We rent out large 3D printing robots to boatyards and mould shops, and need a new one: a floor-mounted six-axis arm with a print head that melts plastic pellets. Each unit moves to a new yard several times a year. It runs two shifts a day in dusty halls at 5 to 40 °C, often with people who have never driven a robot. It gets bumped, stored for months and sent out again. Between hires our fitters take off the print head and use the same arm for trimming tools.

The arm must print on all sides of its foot and carry the forearm over its own shoulder. Hoses and cables that hang loose get torn off, so as little as possible should show. A trapped person must be freed by moving one joint at a time, and the machine must pass assessment to ISO 10218-1. Drives and controls sit in a separate cabinet that we already own, on 400 V three-phase. We take 120 units a year.

The maker builds robots. It has machining and assembly halls, and the usual foundries, forges, welders, gear cutters, sheet-metal, moulding and printing firms around it.

| Target | Value |
|---|---|
| Reach, base axis to wrist centre | 2,650 mm |
| Payload at the tool flange | 50 kg |
| Turn of the base | full circle |
| Speed of base, shoulder and elbow | at least 90°/s |
| Repeatability | ±0.1 mm |
| Mass with print head | at most 900 kg |
| Polypropylene output at 230 °C | at least 250 mm³/s |
| Joint positions kept without mains | at least 12 months |
| Head change, one fitter, hand tools | at most 15 min |
| Tool flange | ISO 9409-1-100-6-M8 |
| Price without cabinet | at most €80,000 |

The designer's answer:

**Holding 50 kg at full stretch**

The shoulder decides this machine. I set the links at 210 mm from base axis to shoulder, 1,080 mm to the elbow, then 1,360 mm along the forearm, whose line runs 225 mm above the elbow axis. With link masses estimated, the shoulder bears (180 kg × 0.45 m + 105 × 1.1 + 45 × 1.75 + 40 × 2.35 + 50 × 2.6) × 9.81 = 4,900 N m. The cycloidal reducer I want there is rated 3,700 N m.

I could buy a larger reducer and motor, hang a counterweight, or add a spring. A counterweight that gives 1,860 N m at 0.5 m weighs 380 kg, which breaks the 900 kg limit. A 12 kN gas spring beside the lower arm weighs about 15 kg. With the arm fully forward it acts 155 mm from the axis, gives those 1,860 N m and leaves 3,040 for the drive. Its lever shrinks as the arm rises, but so does the load, and the drive's share stays below 3,200 N m. Leaning back, the spring pushes the arm toward upright again.

For the elbow I weigh a parallelogram against a motor on the joint. The parallelogram keeps the motor low, but it locks when its links line up, short of 180°. The forearm has to pass over the shoulder and swings 218°, so the motor goes on the elbow. The load there is about 1,600 N m against a rated 1,960.

Speed sets the ratios. Motors of 3,000 rpm through 156, 162 and 161 to 1 give 115, 111 and 112°/s. Cycloidal units also bring their own main bearings and little backlash, which repeatability needs. Fully stretched, the base reducer is tilted by 6,120 N m and allows 8,820.

The price rules out welded links, which need jigs, stress relief and the same machining afterwards. Base, turret, lower arm, elbow and forearm are sand castings in ductile iron, cored, with 3 mm of stock on machined faces. Aluminium in the same sections would bend 2.4 times as far. Past the forearm I change my mind: each kilogram at the wrist costs 23 N m at the shoulder, so the wrist housing is A356-T6. The tilting body stays in iron, though that makes it about 4 kg heavier. Axis 4's peak torque puts an estimated 126 MPa on it. A356-T6 yields near 165 and would leave a margin of 1.3, and a thicker plate has no room, as motor 6 lies 2 mm from it. Ductile iron yields at 250 or more, a margin of 2.0 against yield. The wrist then weighs about 38 kg, within the 40 counted at the shoulder.

The forearm is a separate flanged tube, Ø160 with a 10 mm wall. Its bending lets the flange sag by only 0.11 mm under 50 kg. It is 672 mm long: with 652 the arm would fall 5 mm short of its reach, as the shoulder stops 85° forward.

**A wrist with its motors on board**

Wrist motors at the elbow would need concentric shafts down the forearm, and those would take the cables' place. I put both in the wrist. Motor 5 lies crosswise and drives its reducer by a toothed belt over 205 mm. Motor 6 is in line with the flange.

A tool whose centre lies 200 mm ahead of the flange asks 50 × 9.81 × 0.376 = 184 N m of axis 5, plus some for the tilting body; the drive gives 280. Axis 6 gives 122 N m, so 50 kg may sit 240 mm off its line. Axis 4 has 320 N m, through a 3 to 1 spur pair and a hollow reducer.

**Turning the full circle with the cables inside**

A fixed stop costs the width of its parts. With a Ø30 pin and a 24 mm nose at 270 mm radius, about 11° of the circle is lost. So the pin stands on a lever that swings 38° each way before it meets a buffer, and the base turns ±180°. In a crash the pin bends first and is changed.

The cables rise through axis 1 in a tube of 58 mm bore. A spur pair at 150 mm centres sets the motor aside to clear it. Half a turn would wring a short cable, so each lies in a slack loop in the base with over 1.1 m between clamps: about 160° a metre, where robot cable bears 180. In the forearm tube they lie in a slack spiral for the same reason. Between turret and elbow they run in one clamped 46 mm sleeve. The head's cable leaves the wrist, follows the belt cover and reaches the head through a retracting coil. The pellet hose comes from overhead so far; I have not routed it on the arm.

A lithium cell in the base keeps the turn counts: 8.5 Ah over six encoders at 0.1 mA each is 19 months. Beside the sockets are six brake buttons, one for each joint. They lie in wells and are live only while the other hand holds a sprung key switch. The cabinet feeds them with 24 V, but a trapped person can't wait for a dead cabinet. So a pack of nine lithium cells under the roof of the base then takes over. With 27 V and 1.4 Ah it holds one brake open, at about 1 A, for about an hour. Before each hire a fitter unplugs the cabinet and tries the pack on the base's button, as that axis can't drop. The pack is changed every five years.

**A hot screw on a plastic frame**

A 15 mm screw with 15 mm lead drags about 360 mm³/s at 60 rpm through its 1.3 mm metering depth. Back flow should leave about 300. Three 250 W bands heat the barrel to 260 °C.

Frame, mount, cover and hopper could be moulded, but a €25,000 tool spread over 120 frames adds about €200 to each. I print them in PA12, and then have to protect the nylon from heat and load. The barrel is necked to Ø20 for 90 mm. Barrel and screw together pass about 42 W/m K × 195 mm² × 190 K / 90 mm = 17 W, which a finned aluminium jacket and a fan take away. Seats for jacket and bearing housing are milled after printing. A blocked nozzle at 300 bar pushes the screw up with 5.3 kN, so a thrust bearing passes that to eight M4 screws. Their inserts pull on the nylon with 660 N each, which has to be tried warm. Frame and mount are squeezed between steel nut bars and an aluminium plate, with conical washers that follow the nylon as it creeps.

For quick changes an adapter stays on the tool flange. The finished head goes on by a Ø50 pilot, a pin and four M6 screws that a straight driver reaches.

**Building, moving and mending**

Reducers, motors, bearings, seals, gas spring, belt and heaters are bought. Gears are 16MnCr5, hardened and ground. Small steel pieces are turned, milled or laser-cut.

The base is built up first, with reducer 1 already in the turret. Then come the lower arm with reducer 2, the gas spring, the elbow, the forearm and a wrist built on the bench. The spring is pinned empty and charged afterwards, and must be let down before a pin comes out. The wrist draws off the tube to reach its cable couplings. Five axes have a pair of reamed holes for a zero gauge, and axis 4 has one hole and a calibration screw, so a fitter can set each again after changing a motor. Four M16 threads in the base plate take eyebolts to lift the robot, and eight M12 anchors tie it to the floor. The drives' peak torques tilt the base by 12,200 N m and pull about 10 kN on the worst one, so each yard's concrete has to be checked.

**Against the brief**

- Reach: met. With the shoulder 85° forward it is 210 + 1,076 + √(1,360² + 225²) = 2,664 mm level. Thicker buffers may take 5° of that swing and still leave 2,652 mm.
- Payload 50 kg: met on static torque at every axis, using estimated link masses.
- Full circle: ±180° as drawn, to be checked again once the base's stop can catch a run at full speed.
- Speed: 111°/s by gearing on the slowest of the three; to be tested with 50 kg at full stretch, where the shoulder asks 3,040 N m × 1.94 rad/s = 5.9 kW of a 4.4 kW motor for about a second. Its maker's curve must first show 19 N m plus the reducer's friction at 3,000 rpm, or a larger motor goes in.
- Repeatability: to be tested.
- Mass: met by estimate, 782 kg.
- Output: to be tested; about 300 mm³/s expected.
- Position memory: met by calculation, 19 months from a fresh cell, which must be changed after seven months in all without mains.
- Head change: to be tested. It takes four screws, a plug, a cable clip and the pellet hose.
- Tool flange: met for bolt circle, threads, recess, pin and rim. The rim is Ø125, as one of Ø118 would leave tools only the recess to centre in.
- ISO 10218-1: missed until the stops of the first three axes can catch a run at full speed, then to be assessed.
- Freeing a trapped person: not shown. Each brake opens alone, but the shoulder or elbow then drops; a way to hold or lower each has to be drawn.
- Dust, 5 to 40 °C and two shifts: not shown. The head's fan and hopper slots need filters, and reducer life and motor heat have to be worked out.
- Few loose hoses and cables: missed so far at the head's coil and the pellet hose.
- Price: not costed; parts and hours have to be priced before release. Sand castings and printed nylon serve it.

Some weak spots remain. The tilting body is the most stressed casting, at an estimated 126 MPa under axis 4's peak torque, and needs a fatigue sum at its notches and a load test. The stops of the first three axes bear the drives' peak torques but not a run at full speed, which the controller must brake first. They must be made to catch that run with 50 kg aboard; the energy has to be worked out, and thicker buffers may cost swing. Past 115° toward the barrel's side, axis 5 moves only once axis 6 has turned the barrel away. Axes 4 to 6 have no stop buffers, so only the controller keeps them from overwinding their cables; its limits have to be proved on the first arm. The head's coiled cable and the pellet hose still hang in the open. The hose must be clamped along the forearm; its drop from overhead to the elbow stays loose, as the tube of axis 1 has no room for it, and has to be tried over the full turn. A cover would keep the coil from winding round the mount, so it has none, and with the head on the controller holds axis 6 to half a turn each way, which draws out less cable and still gives every nozzle angle. Coil and drop each need a guide against snagging, or your agreement, which I don't have yet.

The model that follows has neither the stronger stops nor the hose with its clamps. Next come:

1. Stops of the first three axes.
2. The tilting body's fatigue sum and load test.
3. Hose and coil, tried on the first arm.

All three hold up its release, as do the open points above.

design.py (build123d, millimetres) builds the pieces and their assembly, and ends with product, the parts list, where each made piece names the folder of its shop programs. Its other words: bodies: what moves as one, the first standing still; joins: how the copies of a body hold; joints: a tree, each at 0 in the pose drawn; stops: copies that meet at the end of a range; loops: pins that close a linkage; couples: gears, screws, belts and cables; followers: pushed along until they touch; springs: their two ends; cables: drawn only; order: each copy with the way it comes from, and how far; show: about six seconds of the product at work; stands: false if it is held, hung or bolted down; mounted: what a wall, door or bench holds; pushed: stays until it is moved on; yearly: how many are made in a year; spec: the ratings, loads, sizes and flows of such a product; drives: what moves each axis; tools: tool points with their payload. Part 1 of 7:

FILE: design.py
"""Six-axis industrial arm, 2650 mm reach and 50 kg payload, with a pellet print head."""

import functools
import math
from collections import namedtuple

from build123d import *


# ---------------------------------------------------------------- Axes and pose
SHOULDER_X, SHOULDER_Z = -210, 620
LOWER_ARM = 1080  # axis 2 to axis 3
ELBOW_RISE = 225  # axis 3 to the forearm's line
FOREARM = 1360  # axis 3 to the wrist centre, along that line
FLANGE_OUT = 176  # wrist centre to the tool flange
HEAD_OUT = 121  # tool flange to the extruder screw
LEAN, DIP = 40, 18  # the lower arm leans back, the forearm dips
FORWARD_LEAN, BACK_LEAN, FOLD, STRETCH = 85, 42, -8, 210  # the ends of axis 2 from upright, and of axis 3 from the pose
OVERRUN = 1  # degrees past those ends to the buffers

STOCK = 3  # on the machined faces of castings
DRAFT = 1
PITCH = {3: 0.5, 4: 0.7, 5: 0.8, 6: 1, 8: 1.25, 10: 1.5, 12: 1.75, 14: 2, 16: 2}
CLEAR = {3: 3.4, 4: 4.5, 5: 5.5, 6: 6.6, 8: 9, 10: 11, 12: 13.5, 14: 15.5, 16: 17.5}
HEAD = {3: 5.5, 4: 7, 5: 8.5, 6: 10, 8: 13, 10: 16, 12: 18, 14: 21, 16: 24}  # ISO 4762
COUNTERBORE = {4: 8, 5: 10, 6: 11, 8: 15, 10: 18, 12: 20, 14: 24}
CORD, CORD_ROOM, CORD_GROOVE = 3, 2.3, 4  # O-rings, the depth they are squeezed to, and the width of their grooves
PLUG_THREAD, PLUG_PITCH, PLUG_SINK = 10, 1, 3  # grease plugs, DIN 908 M10x1
DOWEL, SMALL_DOWEL = 8, 5
DOWEL_LENGTH, DOWEL_OVERSIZE = {DOWEL: 20, SMALL_DOWEL: 12}, 0.01  # ISO 2338 m6, driven into reamed holes
DIAMOND_OVERSIZE = 0.02  # a p6 shank, tight in every H7 hole, since only the shank holds the pin
DIAMOND_PLAY, DIAMOND_LAND = 0.06, 1  # off a diamond pin's head, and the width of its two lands: an 8 mm pin gives 0.2 each way along the radius
LEAD_IN, EDGE_BREAK = 0.5, 0.5
BUFFER_D, BUFFER_H = 40, 20  # polyurethane; the stops bear the drives' peak torques, and the controller's safe limits brake before them

UP, DOWN, NEAR, FAR, FRONT, REAR = (0, 0, 1), (0, 0, -1), (0, -1, 0), (0, 1, 0), (-1, 0, 0), (1, 0, 0)
ON_FLOOR = (Align.CENTER, Align.CENTER, Align.MIN)

LOW = Pos(SHOULDER_X, 0, SHOULDER_Z) * Rot(0, LEAN, 0)  # lower arm: z along it, x to its rear
ELBOW = Pos((LOW * Pos(0, 0, LOWER_ARM)).position) * Rot(0, -DIP, 0)  # elbow housing: the forearm points to -x
WRIST = ELBOW * Pos(-FOREARM, 0, ELBOW_RISE)
TILT = Pos(WRIST.position)
HEAD_AT = TILT * Pos(-FLANGE_OUT - HEAD_OUT, 0, 0)


# ---------------------------------------------------------------- Features
def plane(at, way):
    """The plane through a point that faces a way."""
    return Plane(at, x_dir=(0, 1, 0) if abs(way[0]) == 1 else (1, 0, 0) if way[0] == 0 else (way[2], 0, -way[0]), z_dir=way)


def place(at, way=UP):
    return plane(at, way).location


def side(y):
    """The side view at a depth: its sketches are (x, z), and it faces the near side."""
    return plane((0, y, 0), NEAR)


def level(z):
    return Plane.XY.offset(z)


def polar(r, angle, centre=(0, 0)):
    return centre[0] + r * math.cos(math.radians(angle)), centre[1] + r * math.sin(math.radians(angle))


def spaced(count, first=None):
    """Evenly spaced angles, half a step off the axes unless the first is given."""
    return [(180 / count if first is None else first) + 360 * k / count for k in range(count)]


def circle(centre, way, d, angles):
    """Points on a pitch circle about an axis."""
    u, v = ((1, 0, 0), (0, 1, 0)) if way[2] else ((1, 0, 0), (0, 0, 1)) if way[1] else ((0, 1, 0), (0, 0, 1))
    return [Vector(centre) + Vector(u) * a + Vector(v) * b for a, b in (polar(d / 2, angle) for angle in angles)]


def beside(angle, radial, aside, centre=(0, 0)):
    """A point out along a radial line, and to the left of it."""
    return polar(aside, angle + 90, polar(radial, angle, centre))


def corners(w, h, r=0, centre=(0, 0)):
    return [(centre[0] + i * w / 2, centre[1] + j * h / 2, r) for i, j in ((-1, -1), (1, -1), (1, 1), (-1, 1))]


def mirrored(half):
    """A whole outline from its half above the first axis."""
    return half + [(p[0], -p[1], *p[2:]) for p in reversed(half) if p[1]]


def outline(points):
    """A sketch through corners (x, y) or (x, y, radius); a radius is cut down to what its two sides leave it."""
    if sum(a[0] * b[1] - a[1] * b[0] for a, b in zip(points, points[1:] + points[:1])) < 0:
        points = points[::-1]
    spots = [Vector(*p[:2]) for p in points]
    sides = [b - a for a, b in zip(spots, spots[1:] + spots[:1])]
    turns = [math.radians(sides[k - 1].get_angle(sides[k])) for k in range(len(spots))]
    reach = [p[2] * math.tan(turn / 2) if len(p) > 2 else 0 for p, turn in zip(points, turns)]
    room = [min(1, (edge.length - 0.2) / max(a + b, 1e-9)) for edge, a, b in zip(sides, reach, reach[1:] + reach[:1])]
    with BuildSketch() as sketch:
        with BuildLine():
            ends = []
            for k, spot in enumerate(spots):
                back, on, t = sides[k - 1].normalized(), sides[k].normalized(), max(0, reach[k] * min(room[k - 1], room[k]))
                ends.append((spot - back * t, spot + on * t))
                if t:
                    TangentArc(*ends[k], tangent=back)
            for (_, a), (b, _) in zip(ends, ends[1:] + ends[:1]):
                Line(a, b)
        make_face()
    return sketch.sketch


def prism(on, points, height, draft=0, edge=0, mode=Mode.ADD):
    """Extrudes an outline from a plane, with draft and a rounded far edge; a negative height goes behind the plane."""
    with BuildPart(mode=Mode.PRIVATE) as block:
        extrude(outline(points), abs(height), taper=draft)
        if edge:
            fillet(block.faces().sort_by(Axis.Z)[-1].edges(), edge)
        if height < 0:
            mirror(about=Plane.XY, mode=Mode.REPLACE)
    add(on.location * block.part, mode=mode)


def spin(on, profile, mode=Mode.ADD, arc=360):
    """Revolves a profile (r, z) about the normal of a plane."""
    revolve(on.location * (Plane.XZ * outline(profile)), Axis(on.origin, on.z_dir), arc, mode=mode)


def boss(at, way, d, height, draft=0, mode=Mode.ADD):
    spin(plane(at, way), [(0, 0), (d / 2, 0), (d / 2 - height * math.tan(math.radians(draft)), height), (0, height)], mode)


# A turned piece: steps (diameter, from, to) or cones (diameter, from, to, diameter at the end), outside and inside
Turning = namedtuple("Turning", "outside inside chamfer", defaults=((), 0.5))


def contour(steps, chamfer, sign):
    """The points (r, z) along a row of steps, with its outer corners chamfered; sign is -1 in a bore."""
    points = []
    for k, step in enumerate(steps):
        d0, z0, z1, d1 = *step[:3], step[3] if len(step) > 3 else step[0]
        before = sign * (d0 - (steps[k - 1][3:] or steps[k - 1])[0]) if k else 99
        after = sign * (d1 - steps[k + 1][0]) if k + 1 < len(steps) else 99
        c = chamfer if d0 == d1 and d0 > 6 and (sign < 0 or z1 - z0 > 6 * chamfer) else 0
        groove = lambda j: 0 < j < len(steps) - 1 and sign > 0 and steps[j][0] < min(steps[j - 1][0], steps[j + 1][0])
        points += [(d0 / 2 - sign * c, z0), (d0 / 2, z0 + c)] if c and before > 3 * c and not groove(k - 1) else [(d0 / 2, z0)]
        points += [(d1 / 2, z1 - c), (d1 / 2 - sign * c, z1)] if c and after > 3 * c and not groove(k + 1) else [(d1 / 2, z1)]
    return [p for k, p in enumerate(points) if not k or p != points[k - 1]]


def turned(shape, on=Plane.XY, mode=Mode.ADD):
    outside = contour(shape.outside, shape.chamfer, 1)
    inside = contour(shape.inside, shape.chamfer, -1) or [(0, outside[0][1]), (0, outside[-1][1])]
    spin(on, outside + inside[::-1], mode)


class Holes(namedtuple("Holes", "name way at d depth pitch through sink reamed above lead", defaults=(0, False, None, False, 0, 0))):
    """A row of a hole table. With a pitch the holes are tapped to their depth; sink is a counterbore (d, depth); above is metal over the face; lead is a chamfer."""

    @property
    def drilled(self):
        return self.depth + (0 if self.through else 3 * self.pitch)

    def tools(self):
        sink_d, sink = self.sink or (0, 0)
        steps = [(sink_d, self.above, -sink)] * bool(self.sink) + [(self.d, -sink if self.sink else self.above, -self.depth)]
        steps += [(self.d - self.pitch, -self.depth, -self.drilled)] * (self.drilled > self.depth)
        rim, *wall = [(d / 2, z) for d, top, low in steps for z in (top, low)]
        mouth = [(self.d / 2 + self.lead + self.above, self.above), (self.d / 2, -self.lead)] if self.lead else [rim]
        with BuildPart(mode=Mode.PRIVATE) as tool:
            spin(Plane.XY, [(0, self.above), *mouth, *wall, (0, -self.drilled)])
        return [place(p, self.way) * tool.part for p in self.at]

    def seats(self, lift=0):
        """Where the heads of the screws bear."""
        return [place(Vector(p) + Vector(self.way) * (lift - (self.sink or (0, 0))[1]), self.way) for p in self.at]

    def threads(self):
        ends = [(Vector(p), Vector(p) - Vector(self.way) * self.depth) for p in self.at if self.pitch]
        return [{"male": False, "d": self.d, "pitch": self.pitch, "from": tuple(a), "to": tuple(b)} for a, b in ends]


def tapped(name, way, at, size, depth, through=False, **more):
    return Holes(name, way, at, size, depth, PITCH[size], through, **more)


def clearance(name, way, at, size, depth, sink=0, **more):
    return Holes(name, way, at, CLEAR[size], depth, 0, True, (COUNTERBORE[size], sink) if sink else None, **more)


def dowelled(way, at, depth=0, through=False, d=DOWEL):
    return Holes("Dowel hole", way, at, d, depth or DOWEL_LENGTH[d] / 2 + 1, through=through, reamed=True, lead=LEAD_IN)


def zero_hole(*where, **more):
    """One of two holes, in the two links of an axis, that take the gauge pin when the axis stands at its zero."""
    return dowelled(*where, **more)._replace(name="Mastering hole")


def buffer_holes(r, angle, sense, ys, centre=(0, 0)):
    """For buffers whose faces lie on a radial line of the side view; they stand on its left (1) or right (-1)."""
    (x, z), (u, w) = beside(angle, r, sense * BUFFER_H, centre), polar(1, angle - sense * 90)
    return tapped("Buffer holes", (u, 0, w), [(x, y, z) for y in ys], 8, 18)


def grease_port(way, at, depth, sink=PLUG_SINK, through=True, **more):
    return Holes("Grease port", way, at, PLUG_THREAD, depth, PLUG_PITCH, through, (16, sink), **more)


class Bore(namedtuple("Bore", "name way at d depth core stock lead", defaults=(0, STOCK, 0))):
    """A milled round seat in a face. core: the cast hole in its floor; stock: the metal on its floor; lead: its chamfer."""

    def tools(self):
        r, c = self.d / 2, self.lead
        with BuildPart(mode=Mode.PRIVATE) as tool:
            spin(Plane.XY, [(0, 0), (r + c, 0), *[(r, -c)] * bool(c), (r, -self.depth), (0, -self.depth)])
        return [place(self.at, self.way) * tool.part]


class Facing(namedtuple("Facing", "name way at d inner stock spigot", defaults=(0, STOCK, False))):
    """A ring that is milled flat; with spigot, what stands inside it is milled to that diameter."""

    def tools(self):
        with BuildPart(mode=Mode.PRIVATE) as tool:
            spin(Plane.XY, [(self.inner / 2, 0), (self.d / 2, 0), (self.d / 2, self.stock + 1), (self.inner / 2, self.stock + 1)])
        return [place(self.at, self.way) * tool.part]


class Flat(namedtuple("Flat", "name way at w h stock r", defaults=(STOCK, 10))):
    """A rectangle that is milled flat, with the cutter's radius in its corners."""

    def tools(self):
        with BuildPart(mode=Mode.PRIVATE) as tool:
            prism(Plane.XY, corners(self.w, self.h, self.r), self.stock + 1)
        return [place(self.at, self.way) * tool.part]


def machine(*tables):
    """Cuts the faces and seats, then the holes."""
    cuts = [cut for table in tables for cut in table]
    for cut in sorted(cuts, key=lambda cut: isinstance(cut, Holes)):
        add(cut.tools(), mode=Mode.SUBTRACT, clean=False)


def led_in(d, low, high, lead=2 * LEAD_IN):
    """The steps of a shaft's end with its chamfer."""
    return [(d, low, high - lead), (d, high - lead, high, d - 2 * lead)]


def cord_groove(seat, z):
    """The step of a spigot that holds an O-ring against its seat."""
    return seat - 2 * CORD_ROOM, z - CORD_GROOVE / 2, z + CORD_GROOVE / 2


def sealed_spigot(seat, low, high):
    """The steps of a spigot with an O-ring in its middle."""
    groove = cord_groove(seat, (low + high) / 2)
    return [(seat - REGISTER_PLAY, low, groove[1]), groove, (seat - REGISTER_PLAY, groove[2], high)]


def gear_teeth(module, teeth, backlash):
    """The outline of a 20 degree involute spur gear, one tooth on +x."""
    pitch_r = module * teeth / 2
    base_r, tip_r, root_r = pitch_r * math.cos(math.radians(20)), pitch_r + module, pitch_r - 1.25 * module
    involute = lambda r: math.tan(a := math.acos(min(1, base_r / r))) - a
    half = lambda r: math.degrees(math.pi / 2 / teeth - backlash / 2 / pitch_r + involute(pitch_r) - involute(r))
    start = max(base_r, root_r)
    flank = [start + (tip_r - start) * k / 2 for k in range(3)]
    edges = []
    for middle in spaced(teeth, 0):
        spot = lambda r, way, turn=0: polar(r, middle + turn + way * half(r))
        for way in (-1, 1):
            edges.append(Edge.make_three_point_arc(*[spot(r, way) for r in flank]))
            if start > root_r:
                edges.append(Edge.make_line(spot(root_r, way), spot(start, way)))
        edges += [Edge.make_line(spot(tip_r, -1), spot(tip_r, 1)), Edge.make_line(spot(root_r, 1), spot(root_r, -1, 360 / teeth))]
    return Face(Wire.combine(edges)[0])


def keyway(width, top, z0, z1, mode=Mode.SUBTRACT):
    prism(level(z0), corners(top, width, centre=(top / 2, 0)), z1 - z0, mode=mode)


# ---------------------------------------------------------------- Servo motors: flange face at z = 0, shaft up
# IEC 60072 flanges and DIN 6885 keys
Motor = namedtuple("Motor", "name frame flange pilot pilot_length pcd screw shaft shaft_length key key_top end_screw stator brake encoder cap plugs grams seal", defaults=(None,))
MAIN_MOTOR = Motor("AC servo motor 400 V 3.5 kW, 16.7 N m, top speed 3000 rpm, 142 mm flange", 142, 14, 130, 3.5, 165, 10, 32, 58, 10, 19, 10, 145, 55, 38, 96, ((-25, 86, 28), (25, 86, 22)), 15000)
SHOULDER_MOTOR = MAIN_MOTOR._replace(name="AC servo motor 400 V 4.4 kW, 28.4 N m, top speed 3000 rpm, 142 mm flange", stator=195, grams=19500)
# Motors 1 and 4 close their grease rooms, and are ordered with a shaft seal (shaft, bore, width) in the pilot
TURRET_MOTOR = MAIN_MOTOR._replace(seal=(35, 52, 7))
ROLL_MOTOR = Motor("AC servo motor 400 V 1.3 kW, 4.1 N m, top speed 5000 rpm, 100 mm flange", 100, 10, 95, 3, 115, 8, 19, 40, 6, 12, 6, 92, 34, 24, 0, ((-16, 62, 20), (16, 62, 20)), 5600, (22, 35, 7))
BEND_MOTOR = Motor("AC servo motor 400 V 1 kW, 3.2 N m, top speed 5000 rpm, 80 mm flange", 80, 8, 70, 3, 90, 5, 14, 30, 5, 9, 5, 80, 30, 20, 0, ((-18, 0, 20), (18, 0, 20)), 3500)
FLANGE_MOTOR = BEND_MOTOR._replace(name="AC servo motor 400 V 600 W, 1.9 N m, top speed 5000 rpm, 80 mm flange", stator=68, brake=28, encoder=16, plugs=((-14, 52, 20), (-14, -52, 20)), grams=2800)
PLUG_LENGTH = 48
KEY_PLAY = 0.3  # over the key's back
MOTOR_THREAD = 18  # at most, so that the holes stay blind in the cored wall of a grease room


def motor_length(m):
    return m.stator + m.brake + m.encoder


def shaft_shoulder(m):
    return m.pilot_length + 0.5


def shaft_seal_floor(m):
    return m.pilot_length - LEAD_IN - m.seal[2]


def motor_section(m):
    """The frame's square, with its corners cut back for the screws."""
    a, b = m.frame / 2 - 1, (m.pcd / 2 - HEAD[m.screw] / 2 - 1.5) * math.sqrt(2) - (m.frame / 2 - 1)
    return mirrored([(a, b, 4), (b, a, 4), (-b, a, 4), (-a, b, 4)])


def motor_holes(m):
    return clearance("Flange holes", DOWN, circle((0, 0, -m.flange), UP, m.pcd, spaced(4)), m.screw, m.flange)


def motor_seat(m, way, at, core=0):
    """The pilot, with room for an O-ring under it, and the four tapped holes that take a motor."""
    depth = m.pilot_length + CORD_ROOM
    return [Bore("Motor pilot", way, at, m.pilot, depth, core, depth, 0.5), tapped("Motor holes", way, circle(at, way, m.pcd, spaced(4)), m.screw, min(2.2 * m.screw, MOTOR_THREAD))]


def rotor_steps(m, play=0):
    neck, drum = m.shaft + 3 + 2 * play, 0.55 * m.frame + 2 * play
    low, high = -m.stator + 12 - play, -m.flange - 12 + play
    return [(neck, -m.stator - m.brake - 6 - play, low), (drum, low, high), (neck, high, shaft_shoulder(m))]


def shaft_tap(m):
    return tapped("Centre hole", UP, [(0, 0, m.shaft_length)], m.end_screw, 2.6 * m.end_screw)


def plug_end(m, k):
    """The cable end of the power plug (0) or the encoder plug (1), and the way that its cable leaves."""
    x, y, d = m.plugs[k]
    return ((x, y, -m.stator - m.brake / 2 + 10 + PLUG_LENGTH - 20), UP) if y else ((x, y, -motor_length(m) - 25), DOWN)


def make_motor_stator(m):
    with BuildPart() as stator:
        prism(level(0), corners(m.frame, m.frame, m.frame / 12), -m.flange)
        prism(level(0), motor_section(m), -m.stator)
        turned(Turning([(m.pilot - 0.02, -4, m.pilot_length)]))
        turned(Turning(rotor_steps(m, 0.05), chamfer=0), mode=Mode.SUBTRACT)
        if m.seal:
            turned(Turning([(m.seal[1], shaft_seal_floor(m), m.pilot_length)], chamfer=0), mode=Mode.SUBTRACT)
        machine([motor_holes(m)])
    return stator.part


def make_motor_brake(m):
    with BuildPart() as brake:
        prism(level(-m.stator), motor_section(m), -m.brake)
        turned(Turning(rotor_steps(m, 0.05), chamfer=0), mode=Mode.SUBTRACT)
        for x, y, d in m.plugs:
            if y:  # angled sockets with their keyed plugs
                z = -m.stator - m.brake / 2
                boss((x, math.copysign(m.frame / 2 - 14, y), z), FAR if y > 0 else NEAR, d - 10, abs(y) - m.frame / 2 + 14)
                turned(Turning([(d, z - 10, z + 12), (d + 3, z + 12, z + 24), (d - 4, z + 24, z - 10 + PLUG_LENGTH)], chamfer=1), Plane((x, y, 0)))
    return brake.part


def make_motor_encoder(m):
    with BuildPart() as encoder:
        z = -m.stator - m.brake
        if m.cap:
            spin(level(z), [(0, 0), (m.cap / 2, 0), (m.cap / 2, -m.encoder, 5), (0, -m.encoder)])
        else:
            prism(level(z), motor_section(m), -m.encoder, edge=2)
        turned(Turning(rotor_steps(m, 0.05), chamfer=0), mode=Mode.SUBTRACT)
        for x, y, d in m.plugs:
            if not y:
                boss((x, y, z - m.encoder), DOWN, d, 25)
    return encoder.part


def make_motor_rotor(m):
    with BuildPart() as rotor:
        turned(Turning(rotor_steps(m) + led_in(m.shaft - 0.01, shaft_shoulder(m), m.shaft_length), chamfer=0))
        keyway(m.key - 0.02, m.key_top, shaft_shoulder(m) + 3, shaft_shoulder(m) + 1.4 * m.shaft, Mode.ADD)
        machine([shaft_tap(m)])
    return rotor.part


# ---------------------------------------------------------------- Cycloidal reducers: the carrier's face at z = 0, the input up
# Sizes and ratings of the reducers
# The main bearings allow their tilting moment in starts and stops, and twice that in an emergency stop. At full reach and payload
# axes 1 and 4 are tilted by 6120 and 1050 N m; the controller's ramps keep to the allowed moments, and peak torques give 12200 and 3300.
Reducer = namedtuple("Reducer", "name ratio carrier length case groove flange_pcd flange_screw flange_count input hollow grams")
REDUCER_1 = Reducer("hollow cycloidal reducer with main bearings, 35 to 1, 1960 N m, tilting moment 8820", 35, 230, 97, ((270, 9, 37), (320, 37, 62), (270, 62, 82), (260, 82, 97)), 70, 294, 12, 16, 110, 76, 41000)
REDUCER_2 = Reducer("cycloidal reducer with main bearings, 162 to 1, 3700 N m, tilting moment 7050", 162, 226, 125, ((246, 14, 25), (298, 25, 55), (246, 55, 75), (234, 75, 125)), 63, 274, 12, 16, 50, 0, 42000)
REDUCER_3 = Reducer("cycloidal reducer with main bearings, 161 to 1, 1960 N m, tilting moment 4000", 161, 226, 104, ((240, 14, 28), (284, 28, 50), (240, 50, 70), (232, 70, 104)), 58, 262, 10, 16, 50, 0, 28000)
REDUCER_4 = Reducer("hollow cycloidal reducer with main bearings, 32.5 to 1, 490 N m, tilting moment 1760", 32.5, 190, 73, ((214, 7, 19), (256, 19, 35), (214, 35, 52), (202, 52, 73)), 42, 236, 8, 24, 78, 48, 14500)
REDUCER_5 = Reducer("cycloidal reducer with main bearings, 105 to 1, 410 N m, tilting moment 1660", 105, 110, 62, ((130, 19, 34), (159, 34, 48), (126, 48, 62)), 55, 145, 6, 12, 17, 0, 5600)
REDUCER_6 = Reducer("cycloidal reducer with crossed roller bearing, 89 to 1, 122 N m, tilting moment 310", 89, 92, 56, ((130, 6, 16), (104, 16, 31), (98, 31, 56)), 21, 118, 5, 12, 25, 0, 3300)
UNIT_PLAY = 0.05  # a side, between the parts of a bought unit
SEAT_PLAY = 0.02  # off a spigot that enters an H7 seat; such seats are gauged, and sized by the finish pass
REGISTER_PLAY, RING_PLAY = 0.15, 0.3  # off the spigots that only lead a flange to its dowel and screws
CORE_ROOM = 5  # round a reducer's rear step, where the wall stays as cast


def flange_of(r):
    return max(r.case)


def spigot_of(r):
    return next(step for step in r.case if step[1] < r.groove < step[2])


def flange_points(r, at, way):
    return circle(at, way, r.flange_pcd, spaced(r.flange_count))


def case_pin(r, at, way, angle=0, **more):
    """The hole for the dowel that clocks a case, between two of its screws."""
    return dowelled(way, circle(at, way, r.flange_pcd, [angle]), d=DOWEL if r.flange_screw >= DOWEL else SMALL_DOWEL, **more)


def rear_room(r):
    return r.case[-1][0] / 2 + CORE_ROOM


def carrier_steps(r, play=0):
    """The carrier's outside, with the waist that the pin ring runs in."""
    a, b = round(0.4 * r.length), round(0.6 * r.length)
    return [(r.carrier - SEAT_PLAY + 2 * play, 0, a + play), (r.carrier - 6 + 2 * play, a + play, b - play), (r.carrier - SEAT_PLAY + 2 * play, b - play, r.length)]


def input_steps(r, play=0):
    return [(r.input + 2 * play, 20 - play, 28 - play), (r.input + 8 + 2 * play, 28 - play, 40 + play), (r.input + 2 * play, 40 + play, r.length)]


def make_reducer_case(r, holes):
    with BuildPart() as case:
        turned(Turning([(d - SEAT_PLAY, *z) for d, *z in r.case]))
        turned(Turning(carrier_steps(r, UNIT_PLAY), chamfer=0), mode=Mode.SUBTRACT)
        d, *ends = cord_groove(spigot_of(r)[0], r.groove)
        turned(Turning([(d + 2 * CORD, *ends)], [(d, *ends)], 0), mode=Mode.SUBTRACT)
        machine(holes)
    return case.part


def make_reducer_carrier(r, holes):
    with BuildPart() as carrier:
        turned(Turning(carrier_steps(r)))
        turned(Turning(input_steps(r, UNIT_PLAY), chamfer=0), mode=Mode.SUBTRACT)
        if r.hollow:
            boss((0, 0, 0), UP, r.hollow, r.length, mode=Mode.SUBTRACT)
        machine(holes)
    return carrier.part


def make_input_gear(r, m, motor_z):
    """The input of a coaxial reducer: it reaches to the motor's shoulder and is keyed to its shaft."""
    end = motor_z - shaft_shoulder(m)
    with BuildPart() as gear:
        turned(Turning(input_steps(r) + led_in(r.input, r.length, end), chamfer=0))
        machine([Bore("Bore for the motor's shaft", UP, (0, 0, end), m.shaft, m.shaft_length - 2, lead=LEAD_IN)])
        keyway(m.key, m.key_top + KEY_PLAY, motor_z - m.shaft_length, end)
    return gear.part


def make_input_sleeve(r, train):
    """The hollow input of axes 1 and 4, with a spigot for its wheel."""
    with BuildPart() as sleeve:
        top = train.wheel_z
        turned(Turning(input_steps(r) + [(r.input, r.length, top), (train.bore - SEAT_PLAY, top, top + 6)], [(r.hollow, 20, top + 6)], 0))
        machine([sleeve_taps(train)])
    return sleeve.part


# ---------------------------------------------------------------- Spur pairs of axes 1 and 4
Train = namedtuple("Train", "module pinion wheel width wheel_z bore web recess pcd screw hub motor motor_z bearing", defaults=(None,))
PINION_BEARING = (45, 75, 16)  # 6009: it takes the teeth's load off the shaft of motor 1
TRAIN_1 = Train(2.5, 22, 98, 20, 103, 84, 10, 214, 97, 6, 44.5, MAIN_MOTOR, 259, PINION_BEARING)  # heights from the carrier's face
TRAIN_4 = Train(1.5, 28, 84, 16, 78, 56, 9, 104, 67, 5, 32, ROLL_MOTOR, 135)
BACKLASH = 0.1
PINION_PROUD = 2  # each side of the wheel


def centres(train):
    return train.module * (train.pinion + train.wheel) / 2


def sleeve_taps(train):
    return tapped("Wheel holes", UP, circle((0, 0, train.wheel_z), UP, train.pcd, spaced(6, 0)), train.screw, 2.4 * train.screw)


def wheel_blank(train):
    return Turning([(train.module * (train.wheel + 2), 0, train.width)], [(train.bore, 0, train.web), (train.recess, train.web, train.width)])


def wheel_holes(train):
    return clearance("Screw holes", UP, circle((0, 0, train.web), UP, train.pcd, spaced(6, 0)), train.screw, train.web)


def pinion_length(train):
    return train.motor_z - shaft_shoulder(train.motor) - train.wheel_z + PINION_PROUD


def pinion_blank(train):
    """Teeth at z = 0 and the seat of any bearing behind them, the bore for the motor's shaft at the top, and a counterbore for the end screw."""
    m, length, width = train.motor, pinion_length(train), train.width + 2 * PINION_PROUD
    floor, sink = length - (m.shaft_length - 2), m.end_screw + 1
    bores = [(COUNTERBORE[m.end_screw], 0, sink), (CLEAR[m.end_screw], sink, floor), (m.shaft, floor, length)]
    steps = [(train.module * (train.pinion + 2), 0, width)]
    if train.bearing:
        steps.append((train.bearing[0] + 0.01, width, width + train.bearing[2]))
    return Turning(steps + [(train.hub, steps[-1][2], length)], bores)


def pinion_keyway(train):
    m, length = train.motor, pinion_length(train)
    return m.key, m.key_top + KEY_PLAY, length - 1.5 * m.shaft, length


def make_wheel(train):
    with BuildPart() as wheel:
        turned(wheel_blank(train))
        extrude(gear_teeth(train.module, train.wheel, BACKLASH), train.width, dir=UP, mode=Mode.INTERSECT)
        machine([wheel_holes(train)])
    return wheel.part


def make_pinion(train):
    with BuildPart() as pinion:
        turned(pinion_blank(train))
        extrude(gear_teeth(train.module, train.pinion, BACKLASH), pinion_length(train), dir=UP, mode=Mode.INTERSECT)
        keyway(*pinion_keyway(train))
    return pinion.part


def make_wheel_1():
    return make_wheel(TRAIN_1)


def make_wheel_4():
    return make_wheel(TRAIN_4)


def make_pinion_1():
    return make_pinion(TRAIN_1)


def make_pinion_4():
    return make_pinion(TRAIN_4)


# ---------------------------------------------------------------- Base
PLATE_R, PLATE_T, PLATE_FRONT = 322, 34, -293
FOOT_R, FOOT_Z, NECK_R, NECK_Z, BASE_TOP = 250, 67, 194, 180, 247
BASE_WALL = 13
BOX_END, BOX_TOP, BOX_HALF, BOX_FLARE = 372, 205, 112, 128
BOX_DOOR = (190, 150, 102)  # width, height and middle of the rear opening
RING_SPIGOT, RING_PCD, RING_TOP, RING_FOOT = 340, 364, 284, 225
ANCHOR_PCD, ANCHOR = 580, 12
LIFTING_ANGLES = [turn + way * 37.5 for turn in (0, 180) for way in (-1, 1)]  # four eyebolts M16 lift the whole robot
ANCHOR_ANGLES = [angle + way * 10 for angle in LIFTING_ANGLES for way in (-1, 1)]  # in four pairs
STOP_PIVOT, STOP_ARM, STOP_SEAT, STOP_SWING = 325, 55, 216, 38  # a swinging stop lets axis 1 reach 180 degrees each way
STOP_HUB_R, STOP_NOSE, STOP_BOSS, STOP_THICK, STOP_BOSS_TOP, STOP_PIN_TOP = 23, 17, 32, 40, 279, 328
PIVOT_D, PIVOT_SEAT, PIVOT_DEPTH = 32, 30, 40
CHEEK_TOP, CHEEK_OUT, CHEEK_REAR, CHEEK_BUFFER = 257, 82, 356, 36  # the last is the buffers' place along the lever
CHEEK_FACE = STOP_HUB_R + BUFFER_H + 0.3
ZERO_1 = (236, 40)
CAP_AT, CAP_SIZE, CAP_HEIGHT = (240, -76), (92, 52), 22  # the cap over the encoder battery
CAP_Z = BOX_TOP + 2
CAP_SCREWS = [(CAP_AT[0] + x, CAP_AT[1]) for x in (-38, 38)]
CAP_ROOM, CAP_WALL = (65, 37), 3
CELL_AT, CELL_D, CELL_LENGTH, WELL_D, WELL_DEPTH = (CAP_AT[0] - 17, CAP_AT[1]), 26.2, 50, 27, 34  # IEC size C
BATTERY_BOARD, BATTERY_BOARD_AT, BATTERY_POSTS, POST_HEIGHT = (30, 34), (CAP_AT[0] + 16, CAP_AT[1]), [(-10, -12), (10, 12)], 8
BATTERY_LEAD, ENCODER_PLUG, CELL_PLUG = (9, -11), (-1, -11), (-10, 5)
LID_SCREWS = [(y, z) for y in (-110, 110) for z in (24, 102, 180)]
LID_MIDDLE_SCREWS = [(y, z) for y in (-37, 37) for z in (19, 185)]  # they hold the lid's long edges down on the gasket
LABEL_AT, LABEL_SIZE = (229, 167), (88, 58)
BASE_EARTH = tapped("Earth hole", DOWN, [(212, 50, BOX_TOP - BASE_WALL)], 5, 7.5)  # under the roof of the box
# The battery that feeds the brake buttons when the cabinet is dead hangs under the same roof
BRAKE_BATTERY, BRAKE_BATTERY_EARS, BRAKE_BATTERY_EAR_T, BRAKE_BATTERY_PITCH = (56, 56, 38), (82, 30), 4, 70
BRAKE_BATTERY_ON = place((236, -5, BOX_TOP - BASE_WALL), DOWN)
BRAKE_BATTERY_HOLES = clearance("Screw holes", UP, [(way * BRAKE_BATTERY_PITCH / 2, 0, BRAKE_BATTERY_EAR_T) for way in (-1, 1)], 4, BRAKE_BATTERY_EAR_T)
BRAKE_BATTERY_TAPS = tapped("Brake battery holes", DOWN, [(BRAKE_BATTERY_ON * Pos(way * BRAKE_BATTERY_PITCH / 2, 0, 0)).position for way in (-1, 1)], 4, 7.5)

ANCHOR_HOLES = Holes("Anchor holes", UP, circle((0, 0, PLATE_T), UP, ANCHOR_PCD, ANCHOR_ANGLES), CLEAR[ANCHOR], PLATE_T, through=True)
RING_DOWEL = [(-RING_PCD / 2, 0, BASE_TOP)]
BASE_UNDERSIDE = [Facing("Sole", DOWN, (0, 0, 0), 2 * PLATE_R + 6, 2 * (FOOT_R - BASE_WALL) - 12), Flat("Sole of the box", DOWN, ((PLATE_R + BOX_END) / 2 - 20, 0, 0), 110, 2 * BOX_FLARE + 14)]
BASE_TOPSIDE = [
    Facing("Top of the neck", UP, (0, 0, BASE_TOP), 2 * NECK_R + 6, RING_SPIGOT - 12),
    Bore("Seat of the ring", UP, (0, 0, BASE_TOP), RING_SPIGOT, BASE_TOP - RING_FOOT + 3, RING_SPIGOT - 12, 0, 1),
    Facing("Seat of the stop lever", UP, (STOP_PIVOT, 0, STOP_SEAT), 54),
    tapped("Ring holes", UP, circle((0, 0, BASE_TOP), UP, RING_PCD, spaced(24)), 10, 22),
    dowelled(UP, RING_DOWEL),
    Bore("Seat of the pivot", UP, (STOP_PIVOT, 0, STOP_SEAT), PIVOT_SEAT, PIVOT_DEPTH, 0, PIVOT_DEPTH, LEAD_IN),
    Bore("Well of the cell", UP, (*CELL_AT, CAP_Z), WELL_D, WELL_DEPTH, 0, WELL_DEPTH, LEAD_IN),
]
BASE_DRILLED = [
    tapped("Cap holes", UP, [(*p, CAP_Z) for p in CAP_SCREWS], 4, 10),
    tapped("Post holes", UP, [(BATTERY_BOARD_AT[0] + x, BATTERY_BOARD_AT[1] + y, CAP_Z) for x, y in BATTERY_POSTS], 3, 8),
    Holes("Cable hole", UP, [(BATTERY_BOARD_AT[0] + BATTERY_LEAD[0], BATTERY_BOARD_AT[1] + BATTERY_LEAD[1], CAP_Z)], 10, BASE_WALL + 8, through=True),
    tapped("Lid holes", REAR, [(BOX_END, y, z) for y, z in LID_SCREWS], 6, 14),
    tapped("Middle lid holes", REAR, [(BOX_END, y, z) for y, z in LID_MIDDLE_SCREWS], 6, BASE_WALL, True),
    BASE_EARTH,
    BRAKE_BATTERY_TAPS,
    tapped("Eyebolt holes", UP, circle((0, 0, PLATE_T), UP, ANCHOR_PCD, LIFTING_ANGLES), 16, PLATE_T, True),
    zero_hole(UP, [(*ZERO_1, BOX_TOP)], 8),
]


def cheek_hole(way):
    """For the buffer on a cheek, square to its drafted face."""
    (x, y), (u, v) = beside(180 - STOP_SWING, CHEEK_BUFFER, -CHEEK_FACE, (STOP_PIVOT, 0)), polar(1, 270 - STOP_SWING)
    return tapped("Buffer hole", tuple(Vector(u, way * v, math.tan(math.radians(DRAFT))).normalized()), [(x, way * y, STOP_SEAT + STOP_THICK / 2)], 8, 16)


STOP_BUFFERS = [cheek_hole(way) for way in (-1, 1)]


@functools.cache
def base_room():
    with BuildPart() as room:
        inner, lip = FOOT_R - BASE_WALL, RING_SPIGOT / 2 - STOCK
        spin(Plane.XY, [(0, -STOCK), (inner, -STOCK), (inner - 1, FOOT_Z - 4, 20), (NECK_R - BASE_WALL, NECK_Z - 4, 30), (NECK_R - BASE_WALL, 196, 8), (lip, 212, 5), (lip, BASE_TOP + STOCK), (0, BASE_TOP + STOCK)])
        w, h, z = BOX_DOOR
        prism(plane((100, 0, 0), REAR), corners(w + 4, BOX_TOP - 2 * BASE_WALL, 10, (0, BOX_TOP / 2)), BOX_END - 112, edge=6)
        prism(plane((300, 0, 0), REAR), corners(w, h, 12, (0, z)), BOX_END - 300)
        boss((STOP_PIVOT, 0, BOX_TOP), DOWN, 60, BOX_TOP - STOP_SEAT + PIVOT_DEPTH + 8, 5, Mode.SUBTRACT)
        boss((*CELL_AT, BOX_TOP), DOWN, 48, BOX_TOP - CAP_Z + WELL_DEPTH + 7, 2, Mode.SUBTRACT)
    return room.part


@functools.cache
def base_casting():
    with BuildPart() as base:
        spin(Plane.XY, [(0, -STOCK), (PLATE_R, -STOCK), (PLATE_R - 0.7, PLATE_T, 4), (FOOT_R, PLATE_T, 6), (FOOT_R - 0.6, FOOT_Z, 20), (NECK_R + 1, NECK_Z, 40), (NECK_R - 0.3, BASE_TOP + STOCK), (0, BASE_TOP + STOCK)])
        prism(side(PLATE_R), [(PLATE_FRONT, -STOCK), (PLATE_FRONT + 1, 50), (-400, 50), (-400, -STOCK)], 2 * PLATE_R, mode=Mode.SUBTRACT)
        prism(level(-STOCK), mirrored([(60, BOX_HALF, 10), (283, BOX_HALF, 20), (301, BOX_FLARE, 20), (BOX_END + 20, BOX_FLARE, 10)]), BOX_TOP + STOCK, DRAFT, 5)
        prism(side(PLATE_R), corners(60, 600, centre=(BOX_END + 30, 0)), 2 * PLATE_R, mode=Mode.SUBTRACT)
        prism(level(BOX_TOP - 1), corners(*CAP_SIZE, CAP_SIZE[1] / 2 - 2, CAP_AT), CAP_Z - BOX_TOP + 1, DRAFT)
        boss((STOP_PIVOT, 0, BOX_TOP - 1), UP, 50, STOP_SEAT + STOCK - BOX_TOP + 1, 2)
        for way in (-1, 1):  # the cheeks whose buffers end the lever's swing, each with two ribs
            foot = CHEEK_FACE - (STOP_SEAT + STOP_THICK / 2 - BOX_TOP + 1) * math.tan(math.radians(DRAFT))
            rear, front = (beside(180 - STOP_SWING, CHEEK_BUFFER + end * 24, -foot, (STOP_PIVOT, 0)) for end in (-1, 1))
            cheek = [(*rear, 2), (*front, 2), (front[0], CHEEK_OUT, 3), (CHEEK_REAR, CHEEK_OUT, 3), (CHEEK_REAR, rear[1], 3)]
            prism(level(BOX_TOP - 1), [(x, way * y, r) for x, y, r in cheek], CHEEK_TOP - BOX_TOP + 1, DRAFT)
            for x in (310, 342):
                prism(plane((x, 0, 0), REAR), [(way * (CHEEK_OUT + y), z) for y, z in ((-8, BOX_TOP - 1), (30, BOX_TOP - 1), (0, CHEEK_TOP - 2), (-8, CHEEK_TOP - 2))], 8)
        add(base_room(), mode=Mode.SUBTRACT)
    return base.part


def make_base():
    with BuildPart() as base:
        add(base_casting())
        machine(BASE_UNDERSIDE, BASE_TOPSIDE, BASE_DRILLED, STOP_BUFFERS, [ANCHOR_HOLES])
    return base.part


# The ring on the base's neck, a dish that carries the carrier of reducer 1
CARRIER_1_Z, DISH_FLOOR = 253, 257
CARRIER_1_PCD, TUBE_1_PCD = 190, 88
CARRIER_1_DOWEL, DRAIN_1_AT = (146, [180]), (204, [-90])
TUBE_1_SEAT = (72, 0, 24)
TUBE_1_BORE, TUBE_1_ENDS = 58, (-8, 187)
TUBE_1 = Turning([(102, TUBE_1_ENDS[0], 0), *sealed_spigot(*TUBE_1_SEAT), (70, 24, TUBE_1_ENDS[1])], [(TUBE_1_BORE, *TUBE_1_ENDS)], 1)
RING_HOLES = clearance("Rim holes", UP, circle((0, 0, RING_TOP), UP, RING_PCD, spaced(24)), 10, RING_TOP - BASE_TOP)
CARRIER_1_HOLES = clearance("Carrier holes", DOWN, circle((0, 0, RING_FOOT - STOCK), UP, CARRIER_1_PCD, spaced(16)), 12, CARRIER_1_Z - RING_FOOT + STOCK, STOCK)
# The grease of axis 1 leaves by a plug in the rim's far side, and the dish weeps outward beside it: nothing runs into the base
DRAIN_D, DRAIN_Z, DRAIN_SLOPE, DRAIN_LENGTH, DRAIN_DROP = 8, 262, 17, 104, 18
WEEP_D, WEEP_Z, WEEP_FALL, WEEP_LENGTH, WEEP_ANGLES = 6, 253, 7, 60, (60, 120)
DRAIN_1 = grease_port((0, *polar(1, DRAIN_SLOPE)), [(0, NECK_R, DRAIN_Z)], 16, 5, False, above=3)
DRAIN_1_WAYS = [
    Holes("Grease way", DRAIN_1.way, DRAIN_1.at, DRAIN_D, DRAIN_LENGTH),
    Holes("Grease way", UP, [(0, DRAIN_1_AT[0] / 2, CARRIER_1_Z)], DRAIN_D, DRAIN_DROP),
]
WEEP_HOLES = [Holes("Weep hole", tuple((Rot(0, 0, angle) * Rot(0, WEEP_FALL, 0) * Pos(REAR)).position), [(*polar(NECK_R, angle), WEEP_Z)], WEEP_D, WEEP_LENGTH, through=True, above=1) for angle in WEEP_ANGLES]
CARRIER_1_PIN = dowelled(UP, circle((0, 0, CARRIER_1_Z), UP, *CARRIER_1_DOWEL))
RING_UNDERSIDE = [
    Facing("Under the rim", DOWN, (0, 0, BASE_TOP), 2 * NECK_R + 6, RING_SPIGOT - RING_PLAY, BASE_TOP - RING_FOOT + STOCK, True),
    Facing("Seat of the cable tube", DOWN, (0, 0, RING_FOOT), 110, 60),
    Bore("Bore for the cable tube", DOWN, (0, 0, RING_FOOT), TUBE_1_SEAT[0], DISH_FLOOR - RING_FOOT + 1, 60, 0, 0.5),
    CARRIER_1_HOLES,
    tapped("Tube holes", DOWN, circle((0, 0, RING_FOOT), UP, TUBE_1_PCD, spaced(4)), 5, 11),
    dowelled(DOWN, RING_DOWEL),
]
RING_TOPSIDE = [Facing("Top of the rim", UP, (0, 0, RING_TOP), 2 * NECK_R + 6, 318), Bore("Seat of the carrier", UP, (0, 0, DISH_FLOOR), REDUCER_1.carrier, DISH_FLOOR - CARRIER_1_Z, 60, 4, 0.5), RING_HOLES, CARRIER_1_PIN]
TUBE_1_HOLES = clearance("Flange holes", DOWN, circle((0, 0, -8), UP, TUBE_1_PCD, spaced(4)), 5, 8)


@functools.cache
def base_ring_casting():
    with BuildPart() as ring:
        spigot, under, foot = RING_SPIGOT / 2 + STOCK, BASE_TOP - STOCK, RING_FOOT - STOCK
        spin(Plane.XY, [(34, foot), (158, foot), (spigot - 1, foot + 8), (spigot, under), (NECK_R, under), (NECK_R - 0.7, RING_TOP + STOCK), (164, RING_TOP + STOCK), (162, 272, 8), (143, DISH_FLOOR, 10), (34, DISH_FLOOR), (33, under)])
    return ring.part


def make_base_ring():
    with BuildPart() as ring:
        add(base_ring_casting())
        machine(RING_UNDERSIDE, RING_TOPSIDE, [DRAIN_1], DRAIN_1_WAYS, WEEP_HOLES)
    return ring.part


def make_cable_tube_1():
    with BuildPart() as tube:
        turned(TUBE_1)
        machine([TUBE_1_HOLES])
    return tube.part


# The swinging stop: its pivot at the origin, its pin toward -x
STOP_SHANK = 20  # in a crash the pin bends before anything breaks, and is changed
STOP_OUTLINE = corners(STOP_NOSE + STOP_ARM + STOP_HUB_R, 2 * STOP_HUB_R, STOP_NOSE - 0.5, ((STOP_HUB_R - STOP_ARM - STOP_NOSE) / 2, 0))
STOP_HEIGHT = STOP_BOSS_TOP - STOP_SEAT
STOP_CUTS = [
    Bore("Pivot hole", UP, (0, 0, STOP_THICK), PIVOT_D, STOP_THICK + 0.5, 0, STOP_THICK + 0.5, LEAD_IN),
    Holes("Pin hole", UP, [(-STOP_ARM, 0, STOP_HEIGHT)], STOP_SHANK, STOP_HEIGHT, through=True, reamed=True, lead=LEAD_IN),
]
STOP_PIN = Turning([(STOP_SHANK + 0.04, -40, 0), (30, 0, STOP_PIN_TOP - STOP_BOSS_TOP)], chamfer=1)
PIVOT = Turning([(PIVOT_SEAT + 0.04, 2 - PIVOT_DEPTH, 0), (PIVOT_D - 0.08, 0, STOP_THICK + 0.3), (40, STOP_THICK + 0.3, STOP_THICK + 5)])


def make_stop_lever():
    with BuildPart() as lever:
        prism(Plane.XY, STOP_OUTLINE, STOP_THICK)
        boss((-STOP_ARM, 0, STOP_THICK), UP, STOP_BOSS, STOP_HEIGHT - STOP_THICK)
        machine(STOP_CUTS)
    return lever.part


def make_stop_pin():
    with BuildPart() as pin:
        turned(STOP_PIN)
    return pin.part


def make_stop_pivot():
    with BuildPart() as pivot:
        turned(PIVOT)
    return pivot.part


# The rear lid, drawn from outside with its middle at the origin
LID_SIZE, LID_T, LID_Z = (244, 192), 6, 102
GASKET_T, GASKET_ROOM = 3, 2.4  # as cut, and as squeezed
LID_AT = place((BOX_END + GASKET_ROOM, 0, LID_Z), REAR)
LID_HOLES = clearance("Screw holes", UP, [(y, z - LID_Z, LID_T) for y, z in LID_SCREWS + LID_MIDDLE_SCREWS], 6, LID_T)
SOCKET_SPOTS = [(-22, -45), (66, 16), (70, -45)]  # motor power, encoders, head supply: three shells, so that each plug fits only its own
POWER_CUT_OUT, POWER_PITCH, POWER_FLANGE_T = (112, 35), (130, 32), 4  # heavy-duty connector, size 24B
ENCODER_SOCKET_D, HEAD_SOCKET_D, SOCKET_FLAT = 40, 28, 1.5  # the flat keeps a round socket from turning
BRAKE_BOARD, BRAKE_BOARD_AT = (130, 56), (-27, 18)
BUTTON_SPOTS, BUTTON_D = [(BRAKE_BOARD_AT[0] + 21 * (k - 2.5), 62) for k in range(6)], 12
BRAKE_POSTS = [p[:2] for p in corners(120, 46)]
# A brake lifts only while one hand holds the sprung key over and a finger of the other reaches into a well of the guard
KEY_SPOT, BUTTON_WELL = (82, BUTTON_SPOTS[0][1]), 18
BUTTON_GUARD, BUTTON_GUARD_AT, BUTTON_GUARD_T = (130, 32), (BRAKE_BOARD_AT[0], 60), 6
BUTTON_GUARD_SCREWS = [(BRAKE_BOARD_AT[0] + x, 50) for x in (-42, 42)]
BUTTON_GUARD_HOLES = clearance("Screw holes", UP, [(*p, BUTTON_GUARD_T) for p in BUTTON_GUARD_SCREWS], 4, BUTTON_GUARD_T)
# Two posts on the lid carry the clamp where the harness of axis 1 begins; both come out with the lid
BUSH_CLAMP_SPOT, BUSH_CLAMP_LENGTH, BUSH_CLAMP_WIDTH, BUSH_CLAMP_LUG, BUSH_CLAMP_WALL = (20, -24), 112, 25, 14, 6
BUSH_SCREW_PITCH, BUSH_POST_PITCH, BUSH_POST_LENGTH, BUSH_POST_THREAD = 76, 96, 120, 14
BUSH_POSTS = [(way * BUSH_POST_PITCH / 2, BUSH_CLAMP_LUG / 2) for way in (-1, 1)]
LID_POST_HOLES = clearance("Post holes", UP, [(BUSH_CLAMP_SPOT[0] + x, BUSH_CLAMP_SPOT[1] + y, LID_T) for x, y in BUSH_POSTS], 6, LID_T)
BUSH_POST_HOLES = clearance("Post holes", DOWN, [(*p, 0) for p in BUSH_POSTS], 6, BUSH_CLAMP_WIDTH)
BUSH_CLAMP_HOLES = clearance("Clamp holes", FAR, [(way * BUSH_SCREW_PITCH / 2, BUSH_CLAMP_LUG, BUSH_CLAMP_WIDTH / 2) for way in (-1, 1)], 5, BUSH_CLAMP_LUG)
EARTH_SPOT = (43, 62)
POWER_TAPS = tapped("Socket holes", UP, [(x, y, LID_T) for x, y, r in corners(*POWER_PITCH, centre=SOCKET_SPOTS[0])], 4, LID_T, True)
LID_DRILLED = [
    tapped("Post holes", UP, [(BRAKE_BOARD_AT[0] + x, BRAKE_BOARD_AT[1] + y, LID_T) for x, y in BRAKE_POSTS], 3, LID_T, True),
    tapped("Guard holes", UP, [(*p, LID_T) for p in BUTTON_GUARD_SCREWS], 4, LID_T, True),
    tapped("Earth hole", UP, [(*EARTH_SPOT, LID_T)], 5, LID_T, True),
    POWER_TAPS,
]
BOARD_T, BOARD_HOLE, LEAD_HOLE = 1.6, 3.2, 6


def socket_hole(on, d, depth, play):
    """A round hole with a flat, behind a plane."""
    with BuildSketch(on, mode=Mode.PRIVATE) as hole:
        Circle(d / 2 + play)
        with Locations((0, SOCKET_FLAT - play - d)):
            Rectangle(d, d, mode=Mode.SUBTRACT)
    extrude(hole.sketch, -depth, mode=Mode.SUBTRACT)

def lid_blank():
    with BuildPart() as lid:
        prism(Plane.XY, corners(*LID_SIZE, 8), LID_T)
        prism(Plane.XY, corners(*POWER_CUT_OUT, 3, SOCKET_SPOTS[0]), LID_T, mode=Mode.SUBTRACT)
        for spot, d in zip(SOCKET_SPOTS[1:], (ENCODER_SOCKET_D, HEAD_SOCKET_D)):
            socket_hole(Plane((*spot, LID_T)), d, LID_T, 0.15)
        with Locations(*BUTTON_SPOTS, KEY_SPOT):
            Hole(BUTTON_D / 2 + 0.15)
        machine([LID_HOLES, LID_POST_HOLES])
    return lid.part


def make_connector_plate():
    with BuildPart() as lid:
        add(lid_blank())
        machine(LID_DRILLED)
    return lid.part


def make_lid_gasket():
    with BuildPart() as gasket:
        prism(Plane.XY, corners(*LID_SIZE, 8), GASKET_T)
        prism(Plane.XY, corners(*BOX_DOOR[:2], 12), GASKET_T, mode=Mode.SUBTRACT)
        machine([LID_HOLES])
    return gasket.part


def make_button_guard():
    with BuildPart() as guard:
        prism(Plane.XY, corners(*BUTTON_GUARD, 6, BUTTON_GUARD_AT), BUTTON_GUARD_T, edge=1.5)
        with Locations(*[(*spot, BUTTON_GUARD_T) for spot in BUTTON_SPOTS]):
            CounterSinkHole(BUTTON_WELL / 2, BUTTON_WELL / 2 + LEAD_IN, counter_sink_angle=90)
        machine([BUTTON_GUARD_HOLES])
    return guard.part


def make_bush_clamp_half():
    """Two of them squeeze the split bush onto its cables."""
    with BuildPart() as half:
        with BuildSketch():
            RectangleRounded(BUSH_CLAMP_LENGTH, 2 * BUSH_CLAMP_LUG, 3)
            Circle(TUBE_1_BORE / 2 + BUSH_CLAMP_WALL)
            Circle(TUBE_1_BORE / 2, mode=Mode.SUBTRACT)
            split(bisect_by=Plane.ZX)
        extrude(amount=BUSH_CLAMP_WIDTH)
        machine([BUSH_POST_HOLES, BUSH_CLAMP_HOLES])
    return half.part


def circuit_board(size, posts, leads=()):
    with BuildPart() as board:
        prism(Plane.XY, corners(*size), BOARD_T)
        with Locations(*posts):
            Hole(BOARD_HOLE / 2)
        for spot in leads:
            boss((*spot, 0), UP, LEAD_HOLE, BOARD_T, mode=Mode.SUBTRACT)
    return board.part


def make_brake_board():
    return circuit_board(BRAKE_BOARD, BRAKE_POSTS)


def make_battery_board():
    return circuit_board(BATTERY_BOARD, BATTERY_POSTS, [BATTERY_LEAD])


def make_brake_battery():
    """Its ears on z = 0."""
    w, h, height = BRAKE_BATTERY
    with BuildPart() as battery:
        prism(Plane.XY, corners(*BRAKE_BATTERY_EARS, 4), BRAKE_BATTERY_EAR_T)
        prism(Plane.XY, corners(w, h, 4), height, edge=2)
        machine([BRAKE_BATTERY_HOLES])
    return battery.part


CAP_HOLES = clearance("Screw holes", UP, [(x - CAP_AT[0], 0, CAP_HEIGHT) for x, y in CAP_SCREWS], 4, CAP_HEIGHT, 10)


def make_battery_cap():
    with BuildPart() as cap:
        prism(Plane.XY, corners(CAP_SIZE[0] - 1, CAP_SIZE[1] - 1, CAP_SIZE[1] / 2 - 3), CAP_HEIGHT, edge=5)
        prism(Plane.XY, corners(*CAP_ROOM, 2), CAP_HEIGHT - CAP_WALL, mode=Mode.SUBTRACT)
        boss((CELL_AT[0] - CAP_AT[0] - 6, 0, CELL_LENGTH - WELL_DEPTH + 0.2), UP, 10, CAP_WALL)  # keeps the cell in its well
        machine([CAP_HOLES])
    return cap.part


# ---------------------------------------------------------------- Turret
SKIRT_R, SKIRT_Z, WAIST_R, SLAB_Z, DECK_Z = 250, 300, 228, 366, 392
CASE_1_Z = CARRIER_1_Z + flange_of(REDUCER_1)[2]
GEAR_ROOF, COLLAR_TOP = 380, 404
MOTOR_1_ANGLE = 75
MOTOR_1_AT = (*polar(centres(TRAIN_1), MOTOR_1_ANGLE), CARRIER_1_Z + TRAIN_1.motor_z)
TURRET_REAR, WALL_Y, WALL_T, INNER_WALL_Y, WALL_TOP = 216, -215, 22, -50, 614
SLAB = [(-282, -130, 60), (-170, WALL_Y, 60), (TURRET_REAR, WALL_Y, 6), (TURRET_REAR, 130, 40), (130, 226, 40), (-140, 226, 80), (-282, 110, 60)]  # its far side
NEAR_WALL = [(-135, SLAB_Z + 2), (TURRET_REAR, SLAB_Z + 2), (TURRET_REAR, WALL_TOP, 6), (128, WALL_TOP, 170), (-22, 516, 170), (-86, DECK_Z + 1, 55), (-135, DECK_Z + 1)]
INNER_WALL_TOP = 621
INNER_WALL = [(72, DECK_Z - 2), (TURRET_REAR, DECK_Z - 2), (TURRET_REAR, INNER_WALL_TOP, 6), (72, INNER_WALL_TOP, 10)]
WALL_WINDOW = [(0, 402, 8), (90, 402, 8), (90, 510, 44), (0, 510, 44)]
BALANCER_Y, BALANCER_SLOT = -125, 106
BARREL_R, BARREL_NEAR, BARREL_FAR = 162, -28, 120  # the housing of reducer 2
BARREL_EYEBOLT_Y = 103  # in the barrel's back wall, beside the grease room
CARRIER_2_Y = -40
CASE_2_Y = CARRIER_2_Y + flange_of(REDUCER_2)[2]
LEG = [(-282, DECK_Z - 4), (-59, DECK_Z - 4), (-59, 600), (-355, 600), (-345, 535, 60), (-303, 466, 120)]
LEG_POCKET = [(-288, 462, 8), (-254, 400, 8), (-146, 400, 8), (-146, 462, 8), (-215, 444, 100)]
LEG_FAR, LEG_RELIEF = 90, [(-130, 402, 8), (-75, 402, 8), (-75, 505, 8), (-130, 466, 20)]  # cored out from the far side
BUFFER_R, BUFFER_YS = 185, (-4, 38)
LUG_FACES = (114, 92)  # of the arm's stop lug, as angles about axis 2
BUFFER_FACES = [(LUG_FACES[0] + FORWARD_LEAN + OVERRUN, 1), (LUG_FACES[1] - BACK_LEAN - OVERRUN, -1)]  # the rear pair of buffers
BUFFER_POST = [(150, 0, 0), (BUFFER_R + 22, 0, 2), (BUFFER_R + 18, 36, 10), (130, 70, 0)]  # out from axis 2, and back from the buffers' seat
CASE_2_PIN_ANGLE = 45
